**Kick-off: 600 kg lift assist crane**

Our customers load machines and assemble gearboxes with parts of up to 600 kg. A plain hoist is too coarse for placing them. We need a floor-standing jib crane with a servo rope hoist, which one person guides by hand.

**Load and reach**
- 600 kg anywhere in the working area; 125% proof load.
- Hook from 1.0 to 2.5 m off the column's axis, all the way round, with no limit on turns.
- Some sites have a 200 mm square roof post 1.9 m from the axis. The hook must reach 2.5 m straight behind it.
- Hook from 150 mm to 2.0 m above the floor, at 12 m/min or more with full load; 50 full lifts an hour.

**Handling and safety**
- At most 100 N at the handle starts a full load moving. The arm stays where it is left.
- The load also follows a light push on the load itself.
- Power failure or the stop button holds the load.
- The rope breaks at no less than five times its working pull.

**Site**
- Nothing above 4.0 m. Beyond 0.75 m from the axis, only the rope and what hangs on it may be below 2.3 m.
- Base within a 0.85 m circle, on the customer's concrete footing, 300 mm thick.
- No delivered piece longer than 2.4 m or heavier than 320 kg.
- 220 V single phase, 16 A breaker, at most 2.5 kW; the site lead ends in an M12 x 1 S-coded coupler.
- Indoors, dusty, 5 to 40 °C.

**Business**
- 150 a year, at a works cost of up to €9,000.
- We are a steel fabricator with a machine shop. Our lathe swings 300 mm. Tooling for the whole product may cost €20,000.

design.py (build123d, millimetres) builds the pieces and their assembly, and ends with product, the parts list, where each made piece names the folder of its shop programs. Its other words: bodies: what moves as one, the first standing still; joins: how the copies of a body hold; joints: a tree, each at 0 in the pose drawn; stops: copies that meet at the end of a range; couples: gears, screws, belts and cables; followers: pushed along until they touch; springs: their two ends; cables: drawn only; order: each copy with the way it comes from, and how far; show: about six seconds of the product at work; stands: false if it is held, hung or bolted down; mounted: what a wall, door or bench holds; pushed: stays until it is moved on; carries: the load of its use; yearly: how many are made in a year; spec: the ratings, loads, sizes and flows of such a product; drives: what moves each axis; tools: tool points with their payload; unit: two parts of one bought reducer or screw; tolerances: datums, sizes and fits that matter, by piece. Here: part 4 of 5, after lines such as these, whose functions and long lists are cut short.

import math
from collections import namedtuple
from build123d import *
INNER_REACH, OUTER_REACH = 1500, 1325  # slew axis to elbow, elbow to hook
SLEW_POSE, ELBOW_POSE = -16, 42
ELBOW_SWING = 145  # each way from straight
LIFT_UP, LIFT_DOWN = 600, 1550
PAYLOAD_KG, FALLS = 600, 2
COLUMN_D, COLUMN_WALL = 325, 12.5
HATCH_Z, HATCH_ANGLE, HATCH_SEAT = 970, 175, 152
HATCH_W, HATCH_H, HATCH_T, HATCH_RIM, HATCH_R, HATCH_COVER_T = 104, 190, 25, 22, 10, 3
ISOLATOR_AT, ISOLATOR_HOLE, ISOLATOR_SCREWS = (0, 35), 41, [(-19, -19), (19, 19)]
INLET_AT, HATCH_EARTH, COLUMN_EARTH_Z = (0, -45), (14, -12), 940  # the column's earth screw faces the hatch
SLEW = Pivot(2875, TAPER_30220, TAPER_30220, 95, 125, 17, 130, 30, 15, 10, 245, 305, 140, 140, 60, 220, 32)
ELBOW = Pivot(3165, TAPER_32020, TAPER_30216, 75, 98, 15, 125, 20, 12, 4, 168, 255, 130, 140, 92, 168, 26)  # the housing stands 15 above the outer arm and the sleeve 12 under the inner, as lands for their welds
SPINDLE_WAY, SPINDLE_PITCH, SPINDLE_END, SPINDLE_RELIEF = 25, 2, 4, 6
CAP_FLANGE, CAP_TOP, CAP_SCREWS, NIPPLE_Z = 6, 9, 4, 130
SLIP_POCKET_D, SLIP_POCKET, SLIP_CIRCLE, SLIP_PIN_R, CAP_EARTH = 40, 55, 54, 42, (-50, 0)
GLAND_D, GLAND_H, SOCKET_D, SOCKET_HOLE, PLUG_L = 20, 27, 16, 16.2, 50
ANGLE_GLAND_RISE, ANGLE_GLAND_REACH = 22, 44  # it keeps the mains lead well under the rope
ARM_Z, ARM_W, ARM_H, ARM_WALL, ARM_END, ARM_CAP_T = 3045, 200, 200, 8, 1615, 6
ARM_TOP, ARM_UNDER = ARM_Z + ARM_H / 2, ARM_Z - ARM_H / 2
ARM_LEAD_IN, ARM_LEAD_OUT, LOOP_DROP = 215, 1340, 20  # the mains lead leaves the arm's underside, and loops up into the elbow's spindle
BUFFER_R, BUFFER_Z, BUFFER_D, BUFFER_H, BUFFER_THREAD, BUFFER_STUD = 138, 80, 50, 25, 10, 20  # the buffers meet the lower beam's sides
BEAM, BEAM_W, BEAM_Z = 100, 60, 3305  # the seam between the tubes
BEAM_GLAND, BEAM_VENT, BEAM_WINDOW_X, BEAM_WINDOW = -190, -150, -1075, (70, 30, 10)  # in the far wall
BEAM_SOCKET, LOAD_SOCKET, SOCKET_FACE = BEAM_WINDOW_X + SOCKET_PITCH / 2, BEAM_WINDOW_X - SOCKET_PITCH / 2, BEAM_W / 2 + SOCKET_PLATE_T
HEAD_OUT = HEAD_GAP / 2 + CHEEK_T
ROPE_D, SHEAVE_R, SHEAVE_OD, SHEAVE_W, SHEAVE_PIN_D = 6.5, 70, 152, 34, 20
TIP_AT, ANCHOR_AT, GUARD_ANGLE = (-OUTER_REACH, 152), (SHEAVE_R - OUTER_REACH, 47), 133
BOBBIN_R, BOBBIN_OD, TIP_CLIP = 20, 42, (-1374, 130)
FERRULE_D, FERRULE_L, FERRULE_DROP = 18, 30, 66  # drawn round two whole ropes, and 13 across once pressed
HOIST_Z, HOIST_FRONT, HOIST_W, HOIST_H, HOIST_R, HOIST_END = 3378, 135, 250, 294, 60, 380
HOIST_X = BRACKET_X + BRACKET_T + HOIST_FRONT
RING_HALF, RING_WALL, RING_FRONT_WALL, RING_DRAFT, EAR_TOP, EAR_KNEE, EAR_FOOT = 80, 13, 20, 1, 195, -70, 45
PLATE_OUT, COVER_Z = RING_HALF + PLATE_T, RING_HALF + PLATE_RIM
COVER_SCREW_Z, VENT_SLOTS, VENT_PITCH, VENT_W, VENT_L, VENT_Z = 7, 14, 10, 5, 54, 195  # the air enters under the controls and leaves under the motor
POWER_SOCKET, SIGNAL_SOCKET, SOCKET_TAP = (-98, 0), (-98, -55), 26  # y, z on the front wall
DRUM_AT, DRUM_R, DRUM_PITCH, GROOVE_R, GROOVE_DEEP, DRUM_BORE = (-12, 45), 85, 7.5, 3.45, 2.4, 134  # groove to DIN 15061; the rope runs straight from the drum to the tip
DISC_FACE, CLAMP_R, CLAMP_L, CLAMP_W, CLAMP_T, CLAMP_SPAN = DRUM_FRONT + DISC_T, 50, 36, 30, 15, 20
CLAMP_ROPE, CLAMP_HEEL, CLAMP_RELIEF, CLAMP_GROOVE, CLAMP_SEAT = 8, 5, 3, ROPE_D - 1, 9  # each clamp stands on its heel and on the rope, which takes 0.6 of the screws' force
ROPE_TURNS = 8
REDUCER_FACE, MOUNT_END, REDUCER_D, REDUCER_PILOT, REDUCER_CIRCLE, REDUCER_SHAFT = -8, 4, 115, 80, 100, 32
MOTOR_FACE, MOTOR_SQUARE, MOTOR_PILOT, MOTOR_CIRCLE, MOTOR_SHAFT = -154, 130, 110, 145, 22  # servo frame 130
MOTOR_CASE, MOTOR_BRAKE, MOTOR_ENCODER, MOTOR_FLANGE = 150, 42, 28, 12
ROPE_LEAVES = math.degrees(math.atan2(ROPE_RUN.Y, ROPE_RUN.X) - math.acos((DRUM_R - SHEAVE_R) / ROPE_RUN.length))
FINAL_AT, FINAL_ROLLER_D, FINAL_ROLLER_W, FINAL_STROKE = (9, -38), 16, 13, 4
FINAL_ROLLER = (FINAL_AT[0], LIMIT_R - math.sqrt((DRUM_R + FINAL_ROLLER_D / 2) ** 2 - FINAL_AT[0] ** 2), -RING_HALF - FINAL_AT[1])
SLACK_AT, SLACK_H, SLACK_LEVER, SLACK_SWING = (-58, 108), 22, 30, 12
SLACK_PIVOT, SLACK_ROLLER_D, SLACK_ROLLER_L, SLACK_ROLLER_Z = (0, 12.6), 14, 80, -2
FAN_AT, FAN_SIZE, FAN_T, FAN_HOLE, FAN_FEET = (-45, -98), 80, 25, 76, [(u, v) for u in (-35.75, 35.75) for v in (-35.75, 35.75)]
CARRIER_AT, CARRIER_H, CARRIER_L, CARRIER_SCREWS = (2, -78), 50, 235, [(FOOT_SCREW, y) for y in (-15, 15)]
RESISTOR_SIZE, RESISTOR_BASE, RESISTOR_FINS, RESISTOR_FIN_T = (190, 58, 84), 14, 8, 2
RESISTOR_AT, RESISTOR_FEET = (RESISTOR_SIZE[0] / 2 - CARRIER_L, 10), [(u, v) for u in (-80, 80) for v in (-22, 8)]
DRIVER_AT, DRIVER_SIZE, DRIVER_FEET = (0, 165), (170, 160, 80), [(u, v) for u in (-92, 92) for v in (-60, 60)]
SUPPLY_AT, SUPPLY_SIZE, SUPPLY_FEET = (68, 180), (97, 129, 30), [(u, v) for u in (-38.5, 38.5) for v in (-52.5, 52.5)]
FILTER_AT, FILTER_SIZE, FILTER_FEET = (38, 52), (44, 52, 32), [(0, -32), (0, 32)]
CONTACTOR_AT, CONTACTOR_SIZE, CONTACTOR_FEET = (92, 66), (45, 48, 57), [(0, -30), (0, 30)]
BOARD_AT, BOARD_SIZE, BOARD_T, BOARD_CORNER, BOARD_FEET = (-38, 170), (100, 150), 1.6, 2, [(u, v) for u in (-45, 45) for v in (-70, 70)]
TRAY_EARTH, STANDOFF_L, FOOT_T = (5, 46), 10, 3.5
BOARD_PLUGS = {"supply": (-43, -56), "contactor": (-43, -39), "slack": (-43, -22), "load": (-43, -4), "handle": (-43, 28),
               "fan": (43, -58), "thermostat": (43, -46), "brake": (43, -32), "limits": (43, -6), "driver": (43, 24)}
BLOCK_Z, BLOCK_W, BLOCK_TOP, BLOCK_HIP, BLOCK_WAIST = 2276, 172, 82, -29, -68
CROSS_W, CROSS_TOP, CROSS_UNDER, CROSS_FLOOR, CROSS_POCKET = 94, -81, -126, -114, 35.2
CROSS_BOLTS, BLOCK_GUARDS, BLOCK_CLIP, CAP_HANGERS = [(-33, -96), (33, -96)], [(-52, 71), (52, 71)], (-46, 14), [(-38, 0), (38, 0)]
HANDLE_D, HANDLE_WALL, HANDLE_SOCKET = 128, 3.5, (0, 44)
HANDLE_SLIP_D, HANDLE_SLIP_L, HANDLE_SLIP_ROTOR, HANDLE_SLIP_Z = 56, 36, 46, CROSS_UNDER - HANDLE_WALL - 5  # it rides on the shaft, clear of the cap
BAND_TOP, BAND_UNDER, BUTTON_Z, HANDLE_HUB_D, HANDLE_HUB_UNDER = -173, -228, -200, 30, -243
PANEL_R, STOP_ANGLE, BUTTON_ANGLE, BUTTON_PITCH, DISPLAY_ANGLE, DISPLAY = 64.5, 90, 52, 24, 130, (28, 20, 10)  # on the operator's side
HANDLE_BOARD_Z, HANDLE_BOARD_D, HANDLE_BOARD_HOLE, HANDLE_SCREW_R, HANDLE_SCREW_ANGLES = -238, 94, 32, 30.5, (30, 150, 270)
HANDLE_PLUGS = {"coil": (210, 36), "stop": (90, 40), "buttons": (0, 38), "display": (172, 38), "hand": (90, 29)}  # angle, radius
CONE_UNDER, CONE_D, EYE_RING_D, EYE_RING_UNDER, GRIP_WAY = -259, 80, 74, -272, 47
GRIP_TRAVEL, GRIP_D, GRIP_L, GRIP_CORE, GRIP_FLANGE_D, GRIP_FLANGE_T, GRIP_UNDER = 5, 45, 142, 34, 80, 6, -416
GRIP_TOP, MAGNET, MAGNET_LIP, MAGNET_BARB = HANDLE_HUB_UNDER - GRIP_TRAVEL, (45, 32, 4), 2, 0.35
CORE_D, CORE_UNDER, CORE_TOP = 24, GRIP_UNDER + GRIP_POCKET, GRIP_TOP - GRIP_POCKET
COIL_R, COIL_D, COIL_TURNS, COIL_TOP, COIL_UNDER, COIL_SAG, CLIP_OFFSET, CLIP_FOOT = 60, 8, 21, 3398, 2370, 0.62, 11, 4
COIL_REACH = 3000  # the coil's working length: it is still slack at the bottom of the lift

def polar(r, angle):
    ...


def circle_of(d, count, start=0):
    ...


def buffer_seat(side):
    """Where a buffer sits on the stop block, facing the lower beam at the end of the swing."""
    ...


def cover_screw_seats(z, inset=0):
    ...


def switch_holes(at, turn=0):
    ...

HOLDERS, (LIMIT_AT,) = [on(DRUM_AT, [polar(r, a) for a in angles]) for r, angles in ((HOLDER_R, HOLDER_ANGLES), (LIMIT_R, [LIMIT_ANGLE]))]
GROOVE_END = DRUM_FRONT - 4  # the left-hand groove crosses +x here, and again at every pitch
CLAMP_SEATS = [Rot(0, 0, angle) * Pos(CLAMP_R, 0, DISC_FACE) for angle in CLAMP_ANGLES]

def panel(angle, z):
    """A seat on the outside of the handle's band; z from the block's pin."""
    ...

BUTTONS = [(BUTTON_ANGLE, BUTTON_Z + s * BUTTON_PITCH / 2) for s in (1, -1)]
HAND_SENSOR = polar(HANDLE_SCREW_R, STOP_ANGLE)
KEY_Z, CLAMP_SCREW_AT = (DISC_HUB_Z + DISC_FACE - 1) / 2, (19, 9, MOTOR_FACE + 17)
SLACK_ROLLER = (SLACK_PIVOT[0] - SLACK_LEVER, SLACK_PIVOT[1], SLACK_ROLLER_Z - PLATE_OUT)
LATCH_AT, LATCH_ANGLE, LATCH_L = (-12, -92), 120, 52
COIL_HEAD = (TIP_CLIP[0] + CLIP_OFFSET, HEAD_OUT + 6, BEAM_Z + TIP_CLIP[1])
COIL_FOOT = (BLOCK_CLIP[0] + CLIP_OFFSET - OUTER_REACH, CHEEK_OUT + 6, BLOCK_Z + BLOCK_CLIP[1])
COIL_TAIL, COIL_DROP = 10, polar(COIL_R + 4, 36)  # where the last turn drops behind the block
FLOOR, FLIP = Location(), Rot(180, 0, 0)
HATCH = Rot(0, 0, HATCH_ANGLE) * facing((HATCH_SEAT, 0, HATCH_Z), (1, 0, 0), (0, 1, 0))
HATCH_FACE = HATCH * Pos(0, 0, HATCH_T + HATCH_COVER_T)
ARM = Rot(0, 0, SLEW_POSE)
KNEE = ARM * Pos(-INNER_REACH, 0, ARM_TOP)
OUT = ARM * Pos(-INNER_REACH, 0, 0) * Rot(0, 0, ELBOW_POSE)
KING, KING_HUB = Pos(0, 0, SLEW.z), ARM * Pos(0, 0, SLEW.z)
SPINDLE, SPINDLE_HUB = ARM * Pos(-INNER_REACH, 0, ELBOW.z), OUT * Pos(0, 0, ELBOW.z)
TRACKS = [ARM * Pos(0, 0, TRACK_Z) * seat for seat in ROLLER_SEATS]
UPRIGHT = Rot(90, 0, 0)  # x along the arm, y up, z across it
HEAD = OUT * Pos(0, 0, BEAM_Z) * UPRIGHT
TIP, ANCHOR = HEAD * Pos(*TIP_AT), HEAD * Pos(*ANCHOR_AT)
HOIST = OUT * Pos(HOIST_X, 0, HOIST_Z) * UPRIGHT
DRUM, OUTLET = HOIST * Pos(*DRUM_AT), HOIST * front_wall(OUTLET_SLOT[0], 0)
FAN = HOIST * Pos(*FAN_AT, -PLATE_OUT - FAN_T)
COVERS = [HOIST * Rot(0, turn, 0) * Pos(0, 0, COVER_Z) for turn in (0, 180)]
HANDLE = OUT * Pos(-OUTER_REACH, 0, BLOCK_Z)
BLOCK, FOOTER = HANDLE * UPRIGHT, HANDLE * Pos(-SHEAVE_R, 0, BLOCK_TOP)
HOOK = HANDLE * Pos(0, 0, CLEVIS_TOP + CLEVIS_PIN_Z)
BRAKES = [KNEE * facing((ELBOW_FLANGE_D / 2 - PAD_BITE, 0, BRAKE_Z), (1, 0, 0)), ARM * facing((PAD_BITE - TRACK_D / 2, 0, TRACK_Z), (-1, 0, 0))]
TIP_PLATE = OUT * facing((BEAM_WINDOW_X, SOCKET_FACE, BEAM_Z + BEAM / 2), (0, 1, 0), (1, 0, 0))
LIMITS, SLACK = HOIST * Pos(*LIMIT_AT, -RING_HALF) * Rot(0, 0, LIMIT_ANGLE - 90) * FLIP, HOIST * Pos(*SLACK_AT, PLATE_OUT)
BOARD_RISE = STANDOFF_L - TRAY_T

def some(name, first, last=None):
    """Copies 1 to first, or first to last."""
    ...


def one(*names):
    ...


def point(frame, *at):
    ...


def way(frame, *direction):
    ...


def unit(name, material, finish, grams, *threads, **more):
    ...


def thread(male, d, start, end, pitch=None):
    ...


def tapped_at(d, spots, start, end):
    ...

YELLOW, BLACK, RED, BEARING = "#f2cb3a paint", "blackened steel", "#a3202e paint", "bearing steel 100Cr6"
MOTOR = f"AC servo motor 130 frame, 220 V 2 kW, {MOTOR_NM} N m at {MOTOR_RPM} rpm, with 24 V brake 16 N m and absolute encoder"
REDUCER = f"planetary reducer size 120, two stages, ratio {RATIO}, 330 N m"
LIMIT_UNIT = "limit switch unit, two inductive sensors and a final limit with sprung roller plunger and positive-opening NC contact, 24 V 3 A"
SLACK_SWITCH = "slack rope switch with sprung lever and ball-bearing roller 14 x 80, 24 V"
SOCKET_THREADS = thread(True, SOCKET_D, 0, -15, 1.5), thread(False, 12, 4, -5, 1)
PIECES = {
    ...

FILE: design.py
    "King pin nut": unit("self-locking bearing nut M95x2", "steel", BLACK, 620, thread(False, SLEW.thread, 0, SLEW.nut_h, SPINDLE_PITCH)),
    "Elbow spindle nut": unit("self-locking bearing nut M75x2", "steel", BLACK, 330, thread(False, ELBOW.thread, 0, ELBOW.nut_h, SPINDLE_PITCH)),
    "Slew seal": unit("rotary hub seal with outside lip 130 x 180 x 15, nbr", "rubber", "black rubber", 260),
    "Elbow seal": unit("rotary hub seal with outside lip 125 x 150 x 12, nbr", "rubber", "black rubber", 130),
    "Grease nipple": unit("straight cone-head lubricating nipple, thread M8 x 1", "steel", "zinc steel", 4, thread(True, 8, 0, -5.5, 1)),
    "Rubber buffer": unit("polyurethane stop buffer 50 x 25, 90 Shore A, 10 kN, stud M10 x 20", "TPU", "black rubber", 95, thread(True, BUFFER_THREAD, 0, -BUFFER_STUD)),
    "Cable gland": unit("cable gland M20 x 1.5, cable 7 to 11 mm, nylon, IP68", "pa6", "black plastic", 13, thread(True, GLAND_D, 0, -8, 1.5)),
    "Angle gland": unit("90 degree cable gland M20 x 1.5, cable 7 to 11 mm, nylon, IP68", "pa6", "black plastic", 24, thread(True, GLAND_D, 0, -8, 1.5)),
    "Cable clamp": unit("cable clamp for 8 mm, for an M4 screw", "pa6", "black plastic", 3),
    "Mains socket": unit("panel inlet M12 S-coded, male pins, 2 + PE, 630 V 16 A", "brass", "nickel", 21, SOCKET_THREADS[0], thread(True, 12, 4, 13, 1)),
    "Mains plug": unit("cable coupler M12 S-coded, shrouded female contacts, 2 + PE, 630 V 16 A", "pa66", "black plastic", 25, thread(False, 12, 0, 9.5, 1)),
    "Signal socket": unit("panel connector M12 A-coded, 12 pins, 30 V 1.5 A", "brass", "nickel", 21, *SOCKET_THREADS),
    "Signal plug": unit("cable plug M12 A-coded, 12 pins, 30 V 1.5 A", "pa66", "black plastic", 23, thread(True, 12, 0, -8.5, 1)),
    "Load socket": unit("panel connector M12 A-coded, 4 pins, 30 V 2 A", "brass", "nickel", 21, *SOCKET_THREADS),
    "Load plug": unit("cable plug M12 A-coded, 4 pins, 30 V 2 A", "pa66", "black plastic", 23, thread(True, 12, 0, -8.5, 1)),
    "Socket nut": unit("hex lock nut M16x1.5, 19 across flats, 2.8 high", "brass", "nickel", 3, thread(False, SOCKET_D, 0, 2.8, 1.5)),
    "Earth terminal": unit("ring terminal M4, 1.5 mm2, for the earth wire", "copper", "tin", 1),
    "Isolator": unit("lockable mains isolator switch, 2-pole, 250 V 20 A", "pa6", "yellow plastic", 70),
    "Isolator knob": unit("lockable mains isolator switch, 2-pole, 250 V 20 A", "pa6", "red plastic", 10),
    "Slew slip ring stator": unit("capsule slip ring, 3 ways, 250 V 20 A", "aluminium", "black plastic", 110),
    "Slew slip ring rotor": unit("capsule slip ring, 3 ways, 250 V 20 A", "aluminium", "aluminium", 50),
    "Handle slip ring stator": unit("through-bore slip ring 20 x 56, 8 ways, 2 A", "aluminium", "aluminium", 110),
    "Handle slip ring rotor": unit("through-bore slip ring 20 x 56, 8 ways, 2 A", "aluminium", "aluminium", 70, thread(False, 4, (0, 19, 5 - HANDLE_SLIP_ROTOR), (0, 10, 5 - HANDLE_SLIP_ROTOR))),
    "Coiled cable": unit(f"wide-wound hoist spiral cable, PUR, 8 x 0.25 mm2, {COIL_TURNS} turns of {2 * COIL_R + COIL_D} mm from {COIL_TURNS * math.tau * COIL_R / 1000:.1f} m of cable, working length {COIL_REACH} mm",
                         "TPU", "black rubber", 560, flexible=True),
    "Motor stator": unit(MOTOR, "steel", "black paint", 6200),
    "Motor rotor": unit(MOTOR, "steel", "steel", 2600),
    "Motor brake": unit(MOTOR, "steel", "black paint", 1900),
    "Motor encoder": unit(MOTOR, "aluminium", "black plastic", 250),
    "Reducer case": unit(REDUCER, "steel", "steel", 5200, *tapped_at(10, circle_of(REDUCER_CIRCLE, 4, 45), REDUCER_FACE, REDUCER_FACE - 16), *tapped_at(8, circle_of(MOTOR_CIRCLE, 4, 45), MOTOR_FACE, MOTOR_FACE + 18)),
    "Reducer input": unit(REDUCER, "steel", "steel", 1300, thread(False, 6, *[(CLAMP_SCREW_AT[0], y, CLAMP_SCREW_AT[2]) for y in (-1, -18)])),
    "Reducer output": unit(REDUCER, "steel", "steel", 1900, thread(False, 12, DISC_FACE - 1, DISC_FACE - 29)),
    "Load pin": unit("load cell pin 20 mm, 5 kN, 25 kN breaking, 2 mV/V", "stainless steel", "stainless steel", 230, thread(True, 16, -2 * HEAD_OUT - 0.2, -2 * HEAD_OUT - 25.2)),
    "Limit switch unit": unit(LIMIT_UNIT, "pa6", "orange plastic", 110, *tapped_at(4, switch_holes((0, 0)), 0, -13)),
    "Final limit plunger": unit(LIMIT_UNIT, "steel", "zinc steel", 13),
    "Final limit roller": unit(LIMIT_UNIT, "steel", "steel", 15),
    "Slack rope switch": unit(SLACK_SWITCH, "pa6", "grey plastic", 45),
    "Slack rope lever": unit(SLACK_SWITCH, "steel", "zinc steel", 58),
    "Slack rope roller": unit(SLACK_SWITCH, "pa6", "black plastic", 14),
    "Servo driver": unit("AC servo driver 220 V 2 kW, 12 A, 36 A peak, with safe torque off, brake output, travel-inhibit inputs, its own fan and fuse", "aluminium", "dark grey plastic", 1900),
    "Power supply": unit("switching supply in a metal case, 220 V to 24 V DC, 4.5 A", "aluminium", "aluminium", 340, *tapped_at(3, SUPPLY_FEET, 0, 4)),
    "Mains filter": unit("mains filter 250 V 16 A with fuse", "steel", "tin", 170),
    "Contactor": unit("mini contactor, 2 poles 250 V 20 A and an auxiliary contact, coil 24 V 3 W", "pa6", "grey plastic", 210),
    "Braking resistor": unit("braking resistor 30 ohm 300 W, in a finned aluminium heat sink, with NC thermostat 130 C", "aluminium", "aluminium", 1000, *tapped_at(4, RESISTOR_FEET, 0, -9)),
    "Fan frame": unit("axial fan 80 x 80 x 25, 24 V 2.4 W, 64 m3/h", "pbt", "black plastic", 44),
    "Fan rotor": unit("axial fan 80 x 80 x 25, 24 V 2.4 W, 64 m3/h", "pbt", "dark grey plastic", 30),
    "Emergency stop body": unit("latching mushroom emergency stop switch, 16 mm, two NC contacts", "pa6", "black plastic", 10, thread(True, 16, 0, -10, 1)),
    "Emergency stop head": unit("latching mushroom emergency stop switch, 16 mm, two NC contacts", "pa6", "red plastic", 6),
    "Emergency stop nut": unit("hex lock nut M16x1, 19 across flats, 2.5 high", "brass", "nickel", 2, thread(False, 16, 0, 2.5, 1)),
    "Mode button": unit("sealed push button 12 mm, momentary, 24 V", "brass", "nickel", 7, thread(True, 12, 0, -12, 1)),
    "Mode button nut": unit("hex lock nut M12x1, 15 across flats, 2.5 high", "brass", "nickel", 2, thread(False, 12, 0, 2.5, 1)),
    "Display": unit("OLED display module 0.96 inch with bezel, I2C, 5 V", "glass", "black glass", 7),
    "Hand sensor": unit("photoelectric sensor M8, diffuse, 24 V", "brass", "nickel", 9, thread(True, 8, 0, 24, 1)),
    "Rubber grip": unit("barrelled rubber grip sleeve 33 x 45 x 142", "rubber", "dark grey rubber", 90),
    "Ring magnet": unit("ring magnet 45 x 32 x 4, magnetised along its axis", "neodymium", "nickel", 23),
    "Hook": unit("forged eye hook with spring latch, grade 80, 1.1 t", "steel", RED, 520),
    "Hook latch": unit("forged eye hook with spring latch, grade 80, 1.1 t", "steel", BLACK, 8),
}

HOIST_FIXED = [*one("Hoist housing", "Motor plate", "Control plate", "Reducer mount", "Reducer case", "Motor stator", "Motor brake", "Motor encoder", "Drum bearing inner ring", "Limit switch unit",
                    "Slack rope switch", "Tray", "Servo driver", "Power supply", "Mains filter", "Contactor", "Resistor carrier", "Braking resistor", "Fan frame", "Control board", "Mains socket-2", "Signal socket-1",
                    "Mains plug", "Signal plug-1", "Earth terminal-2", "Earth screw-2", "Access plug", "Hoist bracket", "Outlet guide"), *some("Guide screw", 2),
               *some("Hoist bolt washer", 4), *some("Hoist bolt", 4), *some("Dowel", 4), *some("Plate screw", 8), *some("Ear screw", 2), *some("Mount screw", 6), *some("Reducer screw", 4), *some("Motor screw", 4),
               *some("Tray screw", 5), *some("Rope holder", 2), *some("Switch screw", 4), *some("Driver screw", 4), *some("Unit screw", 4), *some("Supply screw", 4), *some("Fan screw", 4), *some("Standoff", 4),
               *some("Board screw", 4), *some("Hoist cover", 2), *some("Cover screw", 8), *some("Resistor screw", 4), *some("Cable bush", 5), *some("Bracket lug", 2), *some("Lug shim", 2), *some("Lug washer", 4), *some("Lug bolt", 4)]

BODIES = {
    "column": one("Base plate"),
    "isolator knob": one("Isolator knob"),
    "inner arm": [*one("Slew hub", "Slew cap", "Grease nipple-1", "Slip ring drive screw", "Inner arm", "Arm end plate", "Brace", "Strut", "Elbow sleeve", "Elbow pad", "Elbow spindle", "Elbow seal",
                       "Elbow main bearing cone", "Elbow bearing cone", "Elbow spindle nut", "Keeper plate-2", "Stop block", "Brake block", "Sleeve plug", "Arm grommet", "Earth terminal-4", "Earth screw-4"),
                  *some("Slew bearing cup", 2), *some("Pivot cap screw", 4), *some("Cable gland", 2), *some("Carriage plate", 2), *some("Roller bearing inner ring", 4), *some("Roller spacer", 2), *some("Roller collar", 2),
                  *some("Eccentric sleeve", 2), *some("Roller pin", 2), *some("Roller pin washer", 2), *some("Roller pin nut", 2), *some("Tie spacer", 2), *some("Tie bolt", 2), *some("Tie nut", 2), *some("Carriage bolt", 2),
                  *some("Keeper screw", 5, 8), *some("Rubber buffer", 2), *some("Friction pad", 2), *some("Friction spring", 2), *some("Friction screw", 2)],
    "slew slip ring": one("Slew slip ring rotor"),
    "near roller": ["Track roller-1", *some("Roller bearing outer ring", 2)],
    "far roller": ["Track roller-2", *some("Roller bearing outer ring", 3, 4)],
    "outer arm": [*one("Elbow housing", "Elbow main bearing cup", "Elbow bearing cup", "Elbow cap", "Angle gland", "Cable gland-3", "Grease nipple-2", "Upper beam", "Lower beam", "Toe plate", "Head hood", "Head belly",
                       "Sheave pin-1", "Sheave pin washer-1", "Sheave pin nut-1", "Anchor bobbin", "Load pin", "Load pin screw", "Anchor bolt nut", "Rope ferrule", "Rope guard-1", "Guard bolt-1", "Guard nut-1",
                       "Cable clamp-1", "Cable clamp screw-1", "Coiled cable", "Signal socket-3", "Signal plug-3", "Load socket", "Load plug", "Socket plate"),
                  *some("Socket nut", 3, 4), *some("Socket plate screw", 4), *some("Pivot cap screw", 5, 8), *some("Head cheek", 2), *some("Tail web", 2), *some("Sheave bearing inner ring", 2), *some("Short spacer", 3), *HOIST_FIXED],
    "rotor": one("Motor rotor", "Reducer input", "Reducer clamp screw"),
    "drum": [*one("Drum", "Drive disc", "Reducer output", "Key", "Shaft end washer", "Shaft end bolt", "Drum bearing outer ring"), *some("Drum screw", 6), *some("Rope clamp", 2), *some("Rope clamp screw", 4)],
    "fan": one("Fan rotor"),
    "final limit": one("Final limit plunger"),
    "final limit roller": one("Final limit roller"),
    "slack lever": one("Slack rope lever"),
    "slack roller": one("Slack rope roller"),
    "tip sheave": ["Sheave-1", *some("Sheave bearing outer ring", 2)],
    "block": [*one("Crosshead", "Block shroud", "Sheave pin-2", "Sheave pin washer-2", "Sheave pin nut-2", "Cable clamp-2", "Cable clamp screw-2", "Thrust bearing housing washer", "Handle cap", "Signal socket-2",
                   "Socket nut-2", "Signal plug-2", "Grease nipple-3", "Coil footer"), *some("Footer screw", 3), *some("Threaded insert", 4, 6),
              *some("Block cheek", 2), *some("Rope guard", 2, 3), *some("Guard bolt", 2, 3), *some("Guard nut", 2, 3), *some("Crosshead bolt", 2), *some("Crosshead nut", 2), *some("Sheave bearing inner ring", 3, 4),
              *some("Short spacer", 4, 6), *some("Handle cap screw", 2)],
    "block sheave": ["Sheave-2", *some("Sheave bearing outer ring", 3, 4)],
    "handle": [*one("Handle shaft", "Shaft nut", "Thrust bearing shaft washer", "Handle slip ring rotor", "Slip ring set screw", "Handle band", "Emergency stop body", "Emergency stop nut", "Display", "Handle board",
                    "Handle cone", "Sensor ring", "Hand sensor", "Hand sensor nut", "Hook clevis", "Hook bolt", "Hook bolt nut", "Shim ring-3", "Circlip", "Grip core", "Core pin"),
               *some("Spring pin", 3), *some("Mode button", 2), *some("Mode button nut", 2), *some("Threaded insert", 3), *some("Handle screw", 3), *some("Grip spring", 2)],
    "handle slip ring": one("Handle slip ring stator"),
    "stop button": one("Emergency stop head"),
    "grip": one("Grip sleeve", "Rubber grip", "Ring magnet"),
    "upper washer": ["Shim ring-1"],
    "lower washer": ["Shim ring-2"],
    "hook": one("Hook"),
    "latch": one("Hook latch"),
}


def joined(how, *pairs):
    return [[*one(a, b), how] for a, b in pairs]


JOINS = [
    # MAG fillet and butt welds; a sleeve's seat, the track and the flanges are machined after them
    *joined("weld", ("Column tube", "Base plate"), ("Flange-1", "Column tube"), ("Hatch frame", "Column tube"), *[(g, to) for g in some("Gusset", 6) for to in ("Base plate", "Column tube")],
            ("Post tube", "Flange-2"), ("Track band", "Post tube"), ("Post cap", "Post tube"), ("King sleeve", "Post cap"), ("King sleeve", "Diaphragm-1"), ("Diaphragm-1", "Post tube"), ("Diaphragm-2", "Post tube"),
            ("Inner arm", "Slew hub"), ("Arm end plate", "Inner arm"), ("Elbow sleeve", "Inner arm"), ("Elbow pad", "Inner arm"), ("Stop block", "Inner arm"), ("Strut", "Inner arm"), ("Brace", "Inner arm"), ("Brace", "Strut"), ("Carriage plate-1", "Strut"),
            ("Brake block", "Carriage plate-1"), *[(lug, "Hoist bracket") for lug in some("Bracket lug", 2)],
            ("Upper beam", "Elbow housing"), ("Lower beam", "Elbow housing"), ("Lower beam", "Upper beam"), ("Toe plate", "Lower beam"),
            *[(c, to) for c in some("Head cheek", 2) for to in ("Upper beam", "Head hood", "Head belly")], *[(web, "Elbow housing") for web in some("Tail web", 2)]),
    # The drum bearing's inner ring is only a push fit, the standoffs are clinched, the inserts melted in, and the rubber grip is stretched on
    *joined("press", *[(c, "Slew hub") for c in some("Slew bearing cup", 2)], ("Elbow main bearing cup", "Elbow housing"), ("Elbow bearing cup", "Elbow housing"),
            *[(c, "King pin") for c in (*some("Slew bearing cone", 2), "Slew seal", "King sleeve")], *[(c, "Elbow spindle") for c in ("Elbow main bearing cone", "Elbow bearing cone", "Elbow seal", "Elbow sleeve")],
            ("Sleeve plug", "Elbow sleeve"), ("Arm grommet", "Inner arm"), ("Access plug", "Control plate"), *zip(some("Cable bush", 5), 2 * ["Motor plate"] + 3 * ["Control plate"]),
            *[(f"Roller bearing outer ring-{k + 1}", f"Track roller-{k // 2 + 1}") for k in range(4)],
            *[(f"Sheave bearing outer ring-{k + 1}", f"Sheave-{k // 2 + 1}") for k in range(4)],
            ("Drum bearing inner ring", "Reducer mount"), ("Drum bearing outer ring", "Drum"), *[(d, "Hoist housing") for d in some("Dowel", 4)], *[(s, "Tray") for s in some("Standoff", 4)],
            *zip(some("Threaded insert", 6), 3 * ["Handle band"] + 3 * ["Block shroud"]), *[(p, "Handle shaft") for p in [*some("Spring pin", 3), "Core pin"]], ("Rubber grip", "Grip sleeve")),
    *joined("snap", ("Ring magnet", "Grip sleeve")),
    *joined("clamp", ("Motor rotor", "Reducer input"), ("Coiled cable", "Cable clamp-1")),  # the block's clamp holds the coil's lower end likewise, and the coil closes up as the hook rises
    *joined("glue", ("Display", "Handle band")),
]


def joint(name, kind, parent, child, frame, axis=(0, 0, 1), **more):
    return {"name": name, "type": kind, "on": parent, "moves": child, "at": point(frame), "axis": way(frame, *axis), **more}


LIFT_PER_DEGREE = math.radians(DRUM_R) / FALLS
ELBOW_RANGE = [-ELBOW_SWING - ELBOW_POSE, ELBOW_SWING - ELBOW_POSE]

JOINTS = [
    joint("slew", "hinge", "column", "inner arm", KING_HUB, holds_by=one("Friction pad-2", "Track band")),
    joint("elbow", "hinge", "inner arm", "outer arm", SPINDLE_HUB, range=ELBOW_RANGE, holds_by=one("Friction pad", "Elbow housing")),
    joint("drum", "hinge", "outer arm", "drum", DRUM, range=[round(-LIFT_UP / LIFT_PER_DEGREE), round(LIFT_DOWN / LIFT_PER_DEGREE)]),
    joint("lift", "cord", "outer arm", "block", ANCHOR * Pos(0, -FERRULE_DROP - FERRULE_L), (0, -1, 0), range=[-LIFT_UP, LIFT_DOWN]),  # the block hangs midway between two falls, of which this is the dead one
    joint("swivel", "hinge", "block", "handle", HANDLE * Pos(0, 0, CROSS_FLOOR)),
    joint("grip", "slide", "handle", "grip", HANDLE * Pos(0, 0, GRIP_TOP), range=[-GRIP_TRAVEL, GRIP_TRAVEL], holds_by="hand"),  # it can also turn, to no effect, as its magnet is a ring
    joint("upper washer", "slide", "handle", "upper washer", HANDLE * Pos(0, 0, CORE_TOP), range=[0, GRIP_TRAVEL]),
    joint("lower washer", "slide", "handle", "lower washer", HANDLE * Pos(0, 0, CORE_UNDER), range=[-GRIP_TRAVEL, 0]),
    joint("rotor", "hinge", "outer arm", "rotor", DRUM * Pos(0, 0, MOTOR_FACE)),
    joint("tip sheave", "hinge", "outer arm", "tip sheave", TIP),
    joint("block sheave", "hinge", "block", "block sheave", BLOCK),
    joint("near roller", "hinge", "inner arm", "near roller", TRACKS[0]),
    joint("far roller", "hinge", "inner arm", "far roller", TRACKS[1]),
    joint("hook", "hinge", "handle", "hook", HOOK * UPRIGHT, range=[-90, 90], slack=True),
    joint("latch", "hinge", "hook", "latch", HOOK * UPRIGHT * Pos(*LATCH_AT), range=[0, 35], holds_by=one("Hook latch", "Hook")),
    joint("stop button", "slide", "handle", "stop button", HANDLE * panel(STOP_ANGLE, BUTTON_Z), (0, 0, -1), range=[0, 4]),
    joint("isolator", "hinge", "column", "isolator knob", HATCH_FACE * Pos(*ISOLATOR_AT), range=[0, 90]),
    joint("fan", "hinge", "outer arm", "fan", FAN),
    joint("slew slip ring", "hinge", "column", "slew slip ring", KING_HUB * Pos(0, 0, SLEW.top)),
    joint("handle slip ring", "hinge", "handle", "handle slip ring", HANDLE * Pos(0, 0, HANDLE_SLIP_Z)),
    joint("final limit", "slide", "outer arm", "final limit", LIMITS * Pos(*FINAL_ROLLER), (0, -1, 0), range=[0, FINAL_STROKE], holds_by=one("Final limit plunger", "Limit switch unit")),
    joint("final limit roller", "hinge", "final limit", "final limit roller", LIMITS * Pos(*FINAL_ROLLER)),
    joint("slack lever", "hinge", "outer arm", "slack lever", SLACK * Pos(*SLACK_PIVOT, SLACK_H), (0, 0, -1), range=[0, SLACK_SWING], holds_by=one("Slack rope lever", "Slack rope switch")),
    joint("slack roller", "hinge", "slack lever", "slack roller", SLACK * Pos(*SLACK_ROLLER)),
]


def lead(body, frame, d, *corners):
    """Points and directions of a cable through corners, each rounded to a little over three diameters."""
    spots, stations = [Vector(c) for c in corners], []
    for back, here, ahead in zip(spots, spots[1:], spots[2:]):
        a, b = (here - back).normalized(), (ahead - here).normalized()
        leg = 3.2 * d * math.tan(math.radians(a.get_angle(b)) / 2)
        stations += [(here - a * leg, a), (here + b * leg, b)]
    stations = [(spots[0], spots[1] - spots[0]), *stations, (spots[-1], spots[-1] - spots[-2])]
    return [[body, point(frame, *p), way(frame, *t)] for k, (p, t) in enumerate(stations) if k == 0 or (p - stations[k - 1][0]).length > 1]


def wrap(body, frame, r, start, end, z=0, rise=0):
    """Points and directions of the rope round a wheel, between two angles."""
    steps, sense = math.ceil(abs(end - start) / 45), math.copysign(1, end - start)
    climb = rise / abs(math.radians(end - start) * r)
    return [[body, point(frame, *polar(r, a := start + (end - start) * k / steps), z + rise * k / steps), way(frame, *polar(sense, a + 90), climb)] for k in range(steps + 1)]


def cable(d, *runs, finish="black rubber"):
    return {"d": d, "finish": finish, "through": [station for run in runs for station in run]}


def inside(d, *corners, finish="black rubber"):
    return cable(d, lead("outer arm", HOIST, d, *corners), finish=finish)


def from_plug(name, lane):
    """The first two corners of a lead that rises from a plug of the control board."""
    u, v = BOARD_PLUGS[name]
    y, z = BOARD_AT[0] - u, PLATE_OUT + BOARD_AT[1] + v
    return (-BOARD_RISE - BOARD_T, y, z), (-lane, y, z)


def through_bay(name, lane, y, spot):
    """A lead from a plug of the control board, through the air window and the bay, to the mouth of a bush in the motor plate."""
    plug, rise = from_plug(name, lane)
    return plug, rise, (-lane, y, PLATE_OUT + 70), (-lane, y, RING_HALF - 20), (*spot, 20 - RING_HALF)


def in_handle(d, start, *corners, plug):
    x, y = polar(HANDLE_PLUGS[plug][1], HANDLE_PLUGS[plug][0])
    return cable(d, lead("handle", HANDLE, d, start, *corners, (x, y, HANDLE_BOARD_Z + 9), (x, y, HANDLE_BOARD_Z)))


ROPE_Z = GROOVE_END - DRUM_PITCH * (ROPE_TURNS + ROPE_LEAVES / 360)
ROPE_TAIL_Z = DISC_FACE + CLAMP_GROOVE / 2
DRIVER_FACE, TRAY_WAY = PLATE_OUT + DRIVER_AT[1] - DRIVER_SIZE[1] / 2, PLATE_OUT + 50
FILTER_Z, SUPPLY_END, CONTACTOR_Z = PLATE_OUT + FILTER_AT[1], PLATE_OUT + SUPPLY_AT[1] - SUPPLY_SIZE[1] / 2, PLATE_OUT + CONTACTOR_AT[1]
MOTOR_PLUG_X, MOTOR_PLUG_Z = DRUM_AT[0] + MOTOR_SQUARE / 2 + 17, MOTOR_FACE - MOTOR_CASE + 38
RESISTOR_X, RESISTOR_TOP = CARRIER_AT[0] - RESISTOR_BASE / 2, CARRIER_AT[1] - RESISTOR_AT[1] + RESISTOR_SIZE[1] / 2
DRIVER_PLUG_Z, MAINS_LEAD_Z, LEAD_Z = from_plug("driver", 0)[0][2], ARM_UNDER + 28, BEAM_Z + BEAM / 2
LOOP_R, LOOP = (INNER_REACH - ARM_LEAD_OUT) / 2, ARM * Pos(-(INNER_REACH + ARM_LEAD_OUT) / 2, 0, ARM_UNDER - LOOP_DROP) * UPRIGHT
SLEW_CROWN, ELBOW_CROWN, FRONT_PLUG = SLEW.z + SLEW.top + SLEW.cap_h, ELBOW.z + ELBOW.top + ELBOW.cap_h, HOIST_X - HOIST_FRONT - PLUG_L
COLUMN_BACK = COLUMN_WALL - COLUMN_D / 2 - HATCH_SEAT - HATCH_T - HATCH_COVER_T  # the far wall, from the hatch cover
WIRE = "steel"

# Supply rails
#   Mains, 220 V AC from the site's 16 A breaker: inlet, isolator, slew slip ring, hoist plug, filter with fuse; from there to the power supply, and through the contactor to the servo driver.
#   At both mains connectors the live half has the shrouded contacts.
#   Earth: a screw of its own on the hatch cover, the column, the slew cap (for the inner arm) and the hoist's tray (for hoist and outer arm).
#   24 V DC 4.5 A from the power supply to the control board, which feeds brake (0.9 A), contactor coil, fan, limit sensors and handle.
#   5 V 1 A from the regulator on each board.
# Loads and inputs
#   Motor (10 A, limited to 20 A for the reducer's sake, and to 1.3 times the rated load while it lifts): servo driver, motor lead. Encoder: servo driver, encoder lead. Braking resistor: servo driver.
#   Contactor coil and fan: a MOSFET each on the control board; the resistor's thermostat lies in series with the coil. Driver: RS-485, torque-off, brake and travel-inhibit lines from the control board.
#   Brake: it is fed on the control board, and lifts only while the contactor's auxiliary contact, a relay and a MOSFET are all closed. The relay's coil hangs between the torque-off line and
#   the driver's brake output, so the brake closes without the controller whenever the motor has no torque. The controller reads each link back before it lifts the brake.
#   No two headers of the control board are alike, and the brake's is of a family of its own, so no plug fits another's place.
#   Upper limit, and lower limit in series with the slack rope switch: straight to the driver's travel-inhibit inputs, and to the controller. Final upper limit: breaks the feed of both stop contacts.
#   Load pin: through four screened cores of the arm lead to the bridge amplifier on the control board.
#   Grip sensor, hand sensor, buttons and display: handle board, which talks RS-485 through the handle's slip ring, the coiled cable and the arm lead.
#   Stop button: one contact breaks the 24 V of the contactor's coil, the other the driver's torque-off input and the brake's relay, both through the coiled cable; either drops the brake.
CABLES = [
    # Wire rope 6.5, 19 x 7, 28 kN: from its eye on the head down round the block and over the tip; then the turns on the drum.
    cable(ROPE_D, lead("outer arm", ANCHOR, ROPE_D, (-ROPE_D, -FERRULE_DROP - FERRULE_L - 3, 0), (-ROPE_D, -FERRULE_DROP, 0)), wrap("outer arm", ANCHOR, BOBBIN_R, 200, -20),
          lead("outer arm", ANCHOR, ROPE_D, (0, -FERRULE_DROP, 0), (0, -FERRULE_DROP - FERRULE_L, 0)), [["block", point(BLOCK, SHEAVE_R, BLOCK_TOP, 0), [0, 0, -1]]],
          wrap("block", BLOCK, SHEAVE_R, 360, 180), [["block", point(BLOCK, -SHEAVE_R, BLOCK_TOP, 0), [0, 0, 1]]], wrap("outer arm", TIP, SHEAVE_R, 180, ROPE_LEAVES),
          wrap("outer arm", DRUM, DRUM_R, ROPE_LEAVES, ROPE_LEAVES - 5, ROPE_Z), finish=WIRE),
    cable(ROPE_D, wrap("drum", DRUM, DRUM_R, 360 * ROPE_TURNS + ROPE_LEAVES - 5, -10, ROPE_Z, GROOVE_END - ROPE_Z), wrap("drum", DRUM, DRUM_R - 2, -50, -55, ROPE_TAIL_Z),
          *[lead("drum", DRUM * seat, ROPE_D, *[(CLAMP_ROPE, s * CLAMP_L / 2, CLAMP_GROOVE / 2) for s in (1, -1)]) for seat in CLAMP_SEATS], finish=WIRE),
    # Mains, 3 x 1.5 mm2
    cable(6, lead("column", HATCH_FACE, 6, (*INLET_AT, -15), (*INLET_AT, -70), (0, ISOLATOR_AT[1] - 10, -70), (0, ISOLATOR_AT[1] - 10, -35))),
    cable(2.5, lead("column", HATCH_FACE, 2.5, (4, INLET_AT[1], -15), (4, INLET_AT[1], -30), (HATCH_EARTH[0], HATCH_EARTH[1] - 14, -30), (HATCH_EARTH[0], HATCH_EARTH[1] - 14, -7)), finish="green plastic"),
    cable(2.5, lead("column", HATCH_FACE, 2.5, (-4, INLET_AT[1], -15), (-12, INLET_AT[1], -60), (0, COLUMN_EARTH_Z - HATCH_Z + 12, -280), (0, COLUMN_EARTH_Z - HATCH_Z + 12, COLUMN_BACK + 4)), finish="green plastic"),
    cable(2.5, lead("inner arm", KING_HUB * Pos(0, 0, SLEW.top), 2.5, (-10, 0, 10), (CAP_EARTH[0] + 16, 0, SLEW.cap_h - CAP_TOP - 2.5)), finish="green plastic"),
    cable(10, lead("column", Rot(0, 0, HATCH_ANGLE), 10, (HATCH_SEAT - 7, 0, HATCH_Z + 44), (0, 0, HATCH_Z + 44), (0, 0, SLEW.z + SLEW.top - 50))),
    # A torsion-rated lead, drawn in on a wire, lies loose from the arm's gland through grommet, loop and spindle to the elbow's cap, so the swing twists it by 70 degrees a metre
    cable(10, lead("inner arm", ARM, 10, (0, 0, SLEW.z + SLEW.top + 13), (0, 0, SLEW_CROWN + 105), (-ARM_LEAD_IN, 0, ARM_TOP + 62), (-ARM_LEAD_IN, 0, ARM_Z), (-400, -40, MAINS_LEAD_Z), (-700, 45, MAINS_LEAD_Z),
                   (-1000, -45, MAINS_LEAD_Z), (-ARM_LEAD_OUT, 0, ARM_Z), (-ARM_LEAD_OUT, 0, ARM_UNDER)),
          wrap("inner arm", LOOP, LOOP_R, 0, -180), lead("inner arm", ARM, 10, (-INNER_REACH, 0, ARM_UNDER), (-INNER_REACH, 0, ARM_Z)),
          lead("outer arm", OUT, 10, (0, 0, ELBOW_CROWN - 20), (0, 0, ELBOW_CROWN + ANGLE_GLAND_RISE))),
    cable(10, lead("outer arm", OUT, 10, *[(x, 0, z) for x, z in ((0, ELBOW_CROWN + ANGLE_GLAND_RISE), (FRONT_PLUG - 32, ELBOW_CROWN + ANGLE_GLAND_RISE),
                                                                 (FRONT_PLUG - 32, HOIST_Z + POWER_SOCKET[0]), (FRONT_PLUG, HOIST_Z + POWER_SOCKET[0]))])),
    inside(8, (-120, *POWER_SOCKET), (-90, -96, POWER_SOCKET[1]), (-90, -96, FILTER_Z - 17), (-70, 10, FILTER_Z - 17), (-FILTER_SIZE[2], FILTER_AT[0], FILTER_Z - 17)),
    inside(5, (-FILTER_SIZE[2], 50, FILTER_Z + 16), (-80, 50, FILTER_Z + 16), (-80, CONTACTOR_AT[0], FILTER_Z + 16), (-CONTACTOR_SIZE[2], CONTACTOR_AT[0], FILTER_Z + 16)),
    inside(5, (-16, 50, FILTER_Z + 26), (-16, 50, SUPPLY_END - 15), (-24, 50, SUPPLY_END + 4), (-24, 50, SUPPLY_END + 17)),
    inside(2.5, (-20, 16, FILTER_Z + 8), (-20, TRAY_EARTH[0], FILTER_Z + 8), (-4, TRAY_EARTH[0], FILTER_Z + 8), finish="green plastic"),
    inside(5, (-28, 114.5, TRAY_WAY), (-28, 132, TRAY_WAY), (45, 132, TRAY_WAY), (45, 55, TRAY_WAY), (45, 55, DRIVER_FACE)),
    # Motor, encoder, brake and braking resistor
    inside(10, (66, -55, DRIVER_FACE), (66, -55, DRIVER_FACE - 18), (92, -86, PLATE_OUT + 20), (92, -86, -PLATE_OUT - 22), (MOTOR_PLUG_X + 4, 58, -215), (MOTOR_PLUG_X + 4, 58, MOTOR_PLUG_Z)),
    inside(7, (48, -72, DRIVER_FACE), (48, -72, DRIVER_FACE - 15), (58, -109, PLATE_OUT + 18), (58, -109, -165), (MOTOR_PLUG_X - 3, 31, -245), (MOTOR_PLUG_X - 3, 31, MOTOR_PLUG_Z)),
    inside(4, *through_bay("brake", 42, -96, (82, -91)), (82, -91, -145), (MOTOR_PLUG_X - 4, 45, -235), (MOTOR_PLUG_X - 4, 45, MOTOR_PLUG_Z)),
    inside(5, (26, -75, DRIVER_FACE), (26, -75, DRIVER_FACE - 15), (49, -107, PLATE_OUT + 18), (49, -107, -145), (32, -36, -185), (RESISTOR_X, -36, -185), (RESISTOR_X, RESISTOR_TOP, -185)),
    inside(3, *through_bay("thermostat", 32, -114, (47, -115)), (47, -115, -170), (24, -40, -210), (RESISTOR_X, -40, -210), (RESISTOR_X, RESISTOR_TOP, -210)),
    # Control board
    inside(4, *from_plug("supply", 48), (-48, 30, SUPPLY_END + 14), (-18, 30, SUPPLY_END + 14)),
    inside(4, *from_plug("contactor", 74), (-74, 80, CONTACTOR_Z + 44), (-74, 80, CONTACTOR_Z + 16), (-CONTACTOR_SIZE[2], 80, CONTACTOR_Z + 16)),
    inside(3, *from_plug("slack", 88), (-88, 108, PLATE_OUT + 100), *[(SLACK_AT[0] - x, SLACK_AT[1] - 2, PLATE_OUT + SLACK_H / 2) for x in (33, 20)]),
    inside(3, *from_plug("load", 94), (-94, -60, PLATE_OUT + 100), (-80, -94, TRAY_WAY), (-80, -94, SIGNAL_SOCKET[1] - 4), (-120, SIGNAL_SOCKET[0], SIGNAL_SOCKET[1] - 4)),
    inside(6, *from_plug("handle", 104), (-104, -50, PLATE_OUT + 110), (-83, -86, TRAY_WAY), (-83, -86, SIGNAL_SOCKET[1] + 2), (-120, SIGNAL_SOCKET[0], SIGNAL_SOCKET[1] + 2)),
    inside(3, *through_bay("fan", 24, -122, (54, -120)), (54, -120, -PLATE_OUT - 14), (FAN_AT[0] + FAN_SIZE / 2, -129, -PLATE_OUT - 14)),
    inside(5, *through_bay("limits", 54, -86, (82, -81)), (82, -81, -PLATE_OUT - 20), (*LIMIT_AT, -PLATE_OUT - 20), (*LIMIT_AT, -RING_HALF)),
    inside(5, *from_plug("driver", 45), (-45, -128, DRIVER_PLUG_Z), (45, -128, DRIVER_PLUG_Z), (45, -85, DRIVER_PLUG_Z)),
    # Arm lead, 12 x 0.25 mm2: along the outer arm and out of the window at its tip, where it is soldered to the two sockets and drawn back through its gland;
    # then the load pin's lead, and the coil's two tails, each to its plug
    cable(COIL_D, lead("outer arm", OUT, COIL_D, *[(FRONT_PLUG - x, -SIGNAL_SOCKET[1], HOIST_Z + SIGNAL_SOCKET[0]) for x in (0, 22)], (45, 105, LEAD_Z - 40),
                       *[(x, y, LEAD_Z) for x, y in ((BEAM_GLAND, 96), (BEAM_GLAND, -13), (BEAM_SOCKET, -13), (BEAM_SOCKET, SOCKET_FACE - 15))])),
    cable(4, lead("outer arm", OUT, 4, *[(x, y, LEAD_Z + 3) for x, y in ((BEAM_SOCKET - 5, SOCKET_FACE - 15), (BEAM_SOCKET - 5, -5), (LOAD_SOCKET, -5), (LOAD_SOCKET, SOCKET_FACE - 15))])),
    cable(4, lead("outer arm", OUT, 4, *[(LOAD_SOCKET, SOCKET_FACE + PLUG_L + y, LEAD_Z) for y in (0, 20)], *[(ANCHOR_AT[0], HEAD_OUT + y, BEAM_Z + ANCHOR_AT[1]) for y in (34, 10)])),
    cable(COIL_D, lead("outer arm", OUT, COIL_D, *[(BEAM_SOCKET, SOCKET_FACE + PLUG_L + y, LEAD_Z) for y in (0, 38)],
                       (-1270, COIL_HEAD[1] + 6, BEAM_Z + 186), (*COIL_HEAD[:2], BEAM_Z + 186), (*COIL_HEAD[:2], COIL_HEAD[2] + COIL_TAIL))),
    cable(COIL_D, lead("block", HANDLE, COIL_D, (COIL_FOOT[0] + OUTER_REACH, COIL_FOOT[1], BLOCK_CLIP[1] - COIL_TAIL), (COIL_FOOT[0] + OUTER_REACH, COIL_FOOT[1], -14), (*HANDLE_SOCKET, -58), (*HANDLE_SOCKET, CROSS_UNDER + PLUG_L))),
    cable(3, lead("block", HANDLE, 3, (*HANDLE_SOCKET, CROSS_UNDER - 15), (*HANDLE_SOCKET, CROSS_UNDER - 30), (0, HANDLE_SLIP_D / 2, CROSS_UNDER - 30))),
    in_handle(3, (*polar(15, 222), HANDLE_SLIP_Z - HANDLE_SLIP_ROTOR), (*polar(15, 222), -186), (*polar(36, 210), -205), plug="coil"),
    in_handle(2, (0, 40, BUTTON_Z - 7.5), plug="stop"),
    *[in_handle(2, (*polar(44.5, angle), z), (*polar(33, angle), z), (*polar(36, 8), -219), plug="buttons") for angle, z in BUTTONS],
    in_handle(2, (*polar(54.5, DISPLAY_ANGLE), BUTTON_Z), (*polar(42, DISPLAY_ANGLE), BUTTON_Z), (*polar(38, 168), -215), plug="display"),
    cable(2, lead("handle", HANDLE, 2, (*HAND_SENSOR, EYE_RING_UNDER + 24), (*HAND_SENSOR, HANDLE_BOARD_Z - BOARD_T))),
]


def put(copies, frame, direction, travel):
    return {"put": one(copies) if isinstance(copies, str) else copies, "from": way(frame, *direction), "travel": travel}


def first(*names):
    return {"put": [name if name[0] == "@" else one(name)[0] for name in names]}


def group(name, *steps):
    return {"group": name, "steps": list(steps)}


ABOVE, BELOW = (0, 0, 1), (0, 0, -1)


def rings(kind, k):
    return [f"{kind} bearing inner ring-{k}", f"{kind} bearing outer ring-{k}"]


def wheel(name, copy, kind, k, frame, spacer, *more):
    """A wheel with its two bearings, and the spacer between them."""
    return group(name, first(copy), put(rings(kind, k), frame, BELOW, 40), put([spacer], frame, ABOVE, 100), put(rings(kind, k + 1), frame, ABOVE, 40), *more)


# The screws of the keepers, the drum and its rope clamps, the shaft's end, the reducer, the housing, the slip rings and the handle cap are set with thread lock.
# The elbow's sleeve is welded to both flanges of the arm before the pad goes over it.
# The lower cone of each pivot is pressed on its spindle before the arm, which holds only the cup, is lowered over it. The rollers are set on the track last.
# The cross holes of the handle's shaft are drilled and reamed at the bench through nut, core and clevis, each screwed or pushed home.
# Each weldment is finished, drilled and painted before its bought parts go in; the rope comes with its ferrule pressed on, and its tail is clamped last, through the window
ORDER = [
    first(*some("Anchor stud", 6)),
    group("column", first("Base plate"), put("Column tube", FLOOR, ABOVE, 50), *[put([g], FLOOR, (*polar(1, 30 + 60 * k), 0.2), 260) for k, g in enumerate(some("Gusset", 6))],
          put("Flange-1", FLOOR, ABOVE, 50), put("Hatch frame", HATCH, ABOVE, 250), put("Earth terminal-3", HATCH, ABOVE, 360), put("Earth screw-3", HATCH, ABOVE, 360)),
    put(["@column"], FLOOR, ABOVE, 90), put(some("Anchor washer", 6), FLOOR, ABOVE, 80), put(some("Anchor nut", 6), FLOOR, ABOVE, 80),
    group("hatch", first("Hatch cover"), put(one("Isolator", "Isolator knob"), HATCH, ABOVE, 60), put(some("Isolator screw", 2), HATCH, ABOVE, 40), put("Mains socket-1", HATCH, ABOVE, 40),
          put("Socket nut-1", HATCH, BELOW, 50), put("Earth terminal-1", HATCH, BELOW, 50), put("Earth screw-1", HATCH, BELOW, 50)),
    put(["@hatch"], HATCH, ABOVE, 250), put(some("Hatch screw", 4), HATCH, ABOVE, 40),
    group("post", first("Post tube"),
          group("king sleeve", first("King sleeve"), put("Post cap", FLOOR, ABOVE, 60), put("Diaphragm-1", FLOOR, BELOW, 60)),
          put(["@king sleeve"], FLOOR, ABOVE, 220), put("Diaphragm-2", FLOOR, BELOW, 180), put("Track band", FLOOR, BELOW, 200), put("Flange-2", FLOOR, BELOW, 50),
          put("King pin", FLOOR, ABOVE, 250), put("Keeper plate-1", FLOOR, BELOW, 650), put(some("Keeper screw", 4), FLOOR, BELOW, 650),
          put("Slew seal", FLOOR, ABOVE, 320), put("Slew bearing cone-1", FLOOR, ABOVE, 300)),
    put(["@post"], FLOOR, ABOVE, 60), *[put([bolt], FLOOR, BELOW, 100) for bolt in some("Flange bolt", 8)], put(some("Flange washer", 8), FLOOR, ABOVE, 60), put(some("Flange nut", 8), FLOOR, ABOVE, 60),
    group("inner arm", first("Inner arm"), put("Slew hub", ARM, (1, 0, 0), 60), put("Elbow sleeve", ARM, ABOVE, 240), put("Elbow pad", ARM, ABOVE, 50), put("Stop block", ARM, ABOVE, 110), put("Arm end plate", ARM, (-1, 0, 0), 30),
          put("Strut", ARM, BELOW, 80), put("Brace", ARM, (-1, 0, -1), 150), put("Carriage plate-1", ARM, BELOW, 40), put("Brake block", ARM, BELOW, 40),
          put("Slew bearing cup-1", ARM, BELOW, 120), put("Grease nipple-1", ARM, (0, 1, 0), 40), put("Cable gland-2", ARM, ABOVE, 60),
          group("carriage", first("Carriage plate-2"), put(some("Roller pin", 2), ARM, BELOW, 170), put(some("Tie bolt", 2), ARM, BELOW, 170), put(some("Tie spacer", 2), ARM, ABOVE, 150),
                put(some("Eccentric sleeve", 2), ARM, ABOVE, 150),
                *[step for k in (1, 2) for step in (wheel(f"roller {k}", f"Track roller-{k}", "Roller", 2 * k - 1, ARM, f"Roller spacer-{k}"), put([f"@roller {k}"], ARM, ABOVE, 150))],
                put(some("Roller collar", 2), ARM, ABOVE, 60)),
          put(["@carriage"], ARM, BELOW, 130), put(some("Carriage bolt", 2), ARM, BELOW, 50), put(some("Roller pin washer", 2), ARM, ABOVE, 50), put(some("Roller pin nut", 2), ARM, ABOVE, 50), put(some("Tie nut", 2), ARM, ABOVE, 50),
          put("Elbow spindle", ARM, ABOVE, 280), put("Keeper plate-2", ARM, BELOW, 100), put(some("Keeper screw", 5, 8), ARM, BELOW, 100), put("Elbow seal", ARM, ABOVE, 270), put("Elbow main bearing cone", ARM, ABOVE, 250),
          put(one("Sleeve plug", "Arm grommet"), ARM, BELOW, 30),
          put("Rubber buffer-1", KNEE * buffer_seat(1), ABOVE, 40), put("Rubber buffer-2", KNEE * buffer_seat(-1), ABOVE, 40)),
    put(["@inner arm"], ARM, ABOVE, 1050), put(["Slew bearing cup-2", "Slew bearing cone-2"], ARM, ABOVE, 90), put("King pin nut", ARM, ABOVE, 50),
    put(one("Slew slip ring stator", "Slew slip ring rotor"), ARM, ABOVE, 80), put(some("Slip ring screw", 3), ARM, ABOVE, 40),
    group("slew cap", first("Slew cap"), put("Earth terminal-4", ARM, BELOW, 40), put("Earth screw-4", ARM, BELOW, 40), put("Slip ring drive screw", ARM, ABOVE, 40)),
    put(["@slew cap"], ARM, ABOVE, 50), put([*some("Pivot cap screw", 4), "Cable gland-1"], ARM, ABOVE, 60),
    group("outer arm", first("Upper beam"), put("Lower beam", OUT, BELOW, 30), put("Elbow housing", OUT, (1, 0, 0), 60), put("Toe plate", OUT, (-1, 0, -1), 40),
          group("head", first("Head cheek-1"), put("Head hood", HEAD, BELOW, 30), put("Head belly", HEAD, BELOW, 120), put("Head cheek-2", HEAD, BELOW, 30)),
          put(["@head"], OUT, (-1, 0, 0), 100), put(some("Tail web", 2), OUT, (1, 0, 0), 50),
          put("Elbow main bearing cup", OUT, BELOW, 90), put("Grease nipple-2", OUT, (0, 1, 0), 40), put("Cable gland-3", OUT, (0, 1, 0), 40),
          group("socket plate", first("Socket plate"), put(one("Signal socket-3", "Load socket"), TIP_PLATE, ABOVE, 30), put(some("Socket nut", 3, 4), TIP_PLATE, BELOW, 30)),
          put(["@socket plate"], TIP_PLATE, ABOVE, 40), put(some("Socket plate screw", 4), TIP_PLATE, ABOVE, 30),
          {"put": one("Anchor bobbin"), "path": [[0, 0, 75], [v * 220 for v in way(OUT, -1, 0, 0)]]}, put("Load pin", HEAD, BELOW, 140), put("Load pin screw", HEAD, BELOW, 30), put("Anchor bolt nut", HEAD, ABOVE, 40),
          put("Cable clamp-1", HEAD, BELOW, 30), put("Cable clamp screw-1", HEAD, BELOW, 30),
          wheel("tip sheave", "Sheave-1", "Sheave", 1, TIP, "Short spacer-1", put("Short spacer-2", TIP, BELOW, 20), put("Short spacer-3", TIP, ABOVE, 20)),
          put(["@tip sheave"], OUT, (-1, 0, 0), 180), put("Rope guard-1", OUT, (-1, 0, 0), 50),
          put("Sheave pin-1", HEAD, ABOVE, 140), put("Sheave pin washer-1", HEAD, BELOW, 40), put("Sheave pin nut-1", HEAD, BELOW, 40), put("Guard bolt-1", HEAD, ABOVE, 90), put("Guard nut-1", HEAD, BELOW, 40)),
    put(["@outer arm"], OUT, ABOVE, 280), put(one("Elbow bearing cup", "Elbow bearing cone"), OUT, ABOVE, 80), put("Elbow spindle nut", OUT, ABOVE, 50),
    put("Elbow cap", OUT, ABOVE, 50), put(some("Pivot cap screw", 5, 8), OUT, ABOVE, 60), put("Angle gland", OUT, ABOVE, 30),
    *[put(f"Friction {part}-{k + 1}", place, ABOVE, travel) for k, place in enumerate(BRAKES) for part, travel in (("pad", 90), ("spring", 70), ("screw", 50))],
    group("hoist", first("Motor plate"), put(some("Cable bush", 2), HOIST, BELOW, 40), put("Reducer mount", HOIST, BELOW, 140), put(some("Mount screw", 6), HOIST, BELOW, 50),
          group("reducer", first("Reducer case", "Reducer input", "Reducer output"), put("Key", HOIST, (1, 0, 0), 60)), put(["@reducer"], HOIST, BELOW, 190), put(some("Reducer screw", 4), HOIST, ABOVE, 70),
          put(one("Motor stator", "Motor rotor", "Motor brake", "Motor encoder"), HOIST, BELOW, 60), put(some("Motor screw", 4), HOIST, BELOW, 240), put("Reducer clamp screw", HOIST, (0, 1, 0), 90),
          group("drum", first("Drum"), put(one("Drum bearing inner ring", "Drum bearing outer ring"), HOIST, BELOW, 40)), put(["@drum"], HOIST, ABOVE, 150),
          put(one("Limit switch unit", "Final limit plunger", "Final limit roller"), LIMITS, (0, -1, 0), 60), put(some("Switch screw", 2), HOIST, BELOW, 50), put(some("Rope holder", 2), HOIST, ABOVE, 170),
          put("Drive disc", HOIST, ABOVE, 100), put(some("Drum screw", 6), HOIST, ABOVE, 40), put("Shaft end washer", HOIST, ABOVE, 30), put("Shaft end bolt", HOIST, ABOVE, 40),
          put(some("Rope clamp", 2), HOIST, ABOVE, 30), put(some("Rope clamp screw", 4), HOIST, ABOVE, 40),
          group("housing", first("Hoist housing"), put(some("Dowel", 2), HOIST, BELOW, 30), put(some("Dowel", 3, 4), HOIST, ABOVE, 30), put(["Mains socket-2", "Signal socket-1", "Outlet guide-1"], HOIST, (-1, 0, 0), 40),
                put(some("Guide screw", 2), HOIST, (-1, 0, 0), 60)),
          put(["@housing"], HOIST, ABOVE, 190), put([*some("Plate screw", 4), "Ear screw-1"], HOIST, BELOW, 60),
          group("control plate", first("Control plate"), put([*some("Cable bush", 3, 5), "Access plug-1"], HOIST, ABOVE, 40)),
          put(["@control plate"], HOIST, ABOVE, 40), put([*some("Plate screw", 5, 8), "Ear screw-2"], HOIST, ABOVE, 60),
          put(one("Slack rope switch", "Slack rope lever", "Slack rope roller"), HOIST, ABOVE, 160), put(some("Switch screw", 3, 4), HOIST, ABOVE, 50),
          put(one("Fan frame", "Fan rotor"), HOIST, (0, -1, 0), 100), put(some("Fan screw", 4), HOIST, BELOW, 60),
          group("resistor", first("Resistor carrier"), put("Braking resistor", HOIST, (0, 1, 0), 80), put(some("Resistor screw", 4), HOIST, (1, 0, 0), 30)),
          put(["@resistor"], HOIST, BELOW, 40), put(some("Tray screw", 4, 5), HOIST, BELOW, 290),
          group("tray", first("Tray"), put(some("Standoff", 4), HOIST, (1, 0, 0), 50)),
          put(["@tray"], HOIST, ABOVE, 40), put(some("Tray screw", 3), HOIST, ABOVE, 280),
          put(one("Power supply", "Mains filter", "Contactor", "Control board", "Earth terminal-2"), HOIST, (-1, 0, 0), 160), put(some("Supply screw", 4), HOIST, (1, 0, 0), 140),
          put([*some("Unit screw", 4), *some("Board screw", 4), "Earth screw-2"], HOIST, (-1, 0, 0), 160), put("Servo driver", HOIST, (1, 0, 0), 140), put(some("Driver screw", 4), HOIST, (1, 0, 0), 160),

          group("bracket", first("Hoist bracket"), put(some("Bracket lug", 2), HOIST, (-1, 0, 0), 30)),
          put(["@bracket"], HOIST, (-1, 0, 0), 30), put(some("Hoist bolt washer", 4), HOIST, (-1, 0, 0), 80), put(some("Hoist bolt", 4), HOIST, (-1, 0, 0), 110),
          *[step for k, place in enumerate(COVERS) for step in (put([f"Hoist cover-{k + 1}"], place, ABOVE, 310),
                                                                *[put([f"Cover screw-{4 * k + n + 1}"], place * seat, ABOVE, 70) for n, seat in enumerate(cover_screw_seats(COVER_SCREW_Z))])]),
    put(["@hoist"], OUT, (1, 0, 0), 100), *[put(some(name, k, k + 1), OUT, (0, s, 0), 50) for k, s in ((1, -1), (3, 1)) for name in ("Lug washer", "Lug bolt")], put(some("Lug shim", 2), OUT, ABOVE, 120),
    {"put": one("Mains plug"), "path": [[v * 12 for v in way(OUT, -1, 0, 0)], [0, 0, -60]]}, put("Signal plug-1", OUT, (-1, 0, 0), 20),
    group("handle", first("Crosshead"), put(one("Thrust bearing housing washer", "Thrust bearing shaft washer"), HANDLE, ABOVE, 60),
          group("shaft", first("Handle shaft"), put("Shaft nut", HANDLE, ABOVE, 40), put("Spring pin-1", HANDLE, (0, 1, 0), 50)), put(["@shaft"], HANDLE, ABOVE, 400),
          put("Shim ring-3", HANDLE, BELOW, 360), put("Circlip", HANDLE, BELOW, 360),
          put("Block cheek-1", BLOCK, ABOVE, 30), group("shroud", first("Block shroud"), put(some("Threaded insert", 4, 6), FOOTER, ABOVE, 20)), put(["@shroud"], BLOCK, BELOW, 60),
          put(some("Rope guard", 2, 3), BLOCK, BELOW, 60), put("Sheave pin-2", BLOCK, ABOVE, 100), put("Short spacer-6", BLOCK, BELOW, 90),
          wheel("block sheave", "Sheave-2", "Sheave", 3, BLOCK, "Short spacer-4"), put(["@block sheave"], BLOCK, BELOW, 90), put("Short spacer-5", BLOCK, BELOW, 50),
          group("rear cheek", first("Block cheek-2"), put("Cable clamp-2", BLOCK, BELOW, 30), put("Cable clamp screw-2", BLOCK, BELOW, 30)), put(["@rear cheek"], BLOCK, BELOW, 50),
          put([*some("Crosshead bolt", 2), *some("Guard bolt", 2, 3)], BLOCK, ABOVE, 90), put([*some("Crosshead nut", 2), *some("Guard nut", 2, 3), "Sheave pin washer-2"], BLOCK, BELOW, 40), put("Sheave pin nut-2", BLOCK, BELOW, 40),
          put("Grease nipple-3", BLOCK, ABOVE, 30), put("Coil footer", FOOTER, ABOVE, 20), put(some("Footer screw", 3), FOOTER, ABOVE, 30),
          group("handle cap", first("Handle cap"), put("Signal socket-2", HANDLE, ABOVE, 30), put("Socket nut-2", HANDLE, BELOW, 60)), put(["@handle cap"], HANDLE, BELOW, 360),
          put(some("Handle cap screw", 2), HANDLE, BELOW, 70), put(one("Handle slip ring stator", "Handle slip ring rotor"), HANDLE, BELOW, 360), put("Slip ring set screw", HANDLE, (0, 1, 0), 60),
          group("band", first("Handle band"), put(some("Threaded insert", 3), HANDLE, BELOW, 30), put("Display", HANDLE * panel(DISPLAY_ANGLE, BUTTON_Z), ABOVE, 30),
                put(some("Mode button", 2), HANDLE * panel(*BUTTONS[0]), ABOVE, 40), put(some("Mode button nut", 2), HANDLE * panel(*BUTTONS[0]), BELOW, 20)),
          put(["@band"], HANDLE, BELOW, 310), put("Spring pin-2", HANDLE, (0, 1, 0), 100),
          put(one("Emergency stop body", "Emergency stop head"), HANDLE, (0, 1, 0), 50), put("Emergency stop nut", HANDLE, (0, -1, 0), 32),
          put("Handle board", HANDLE, BELOW, 250),
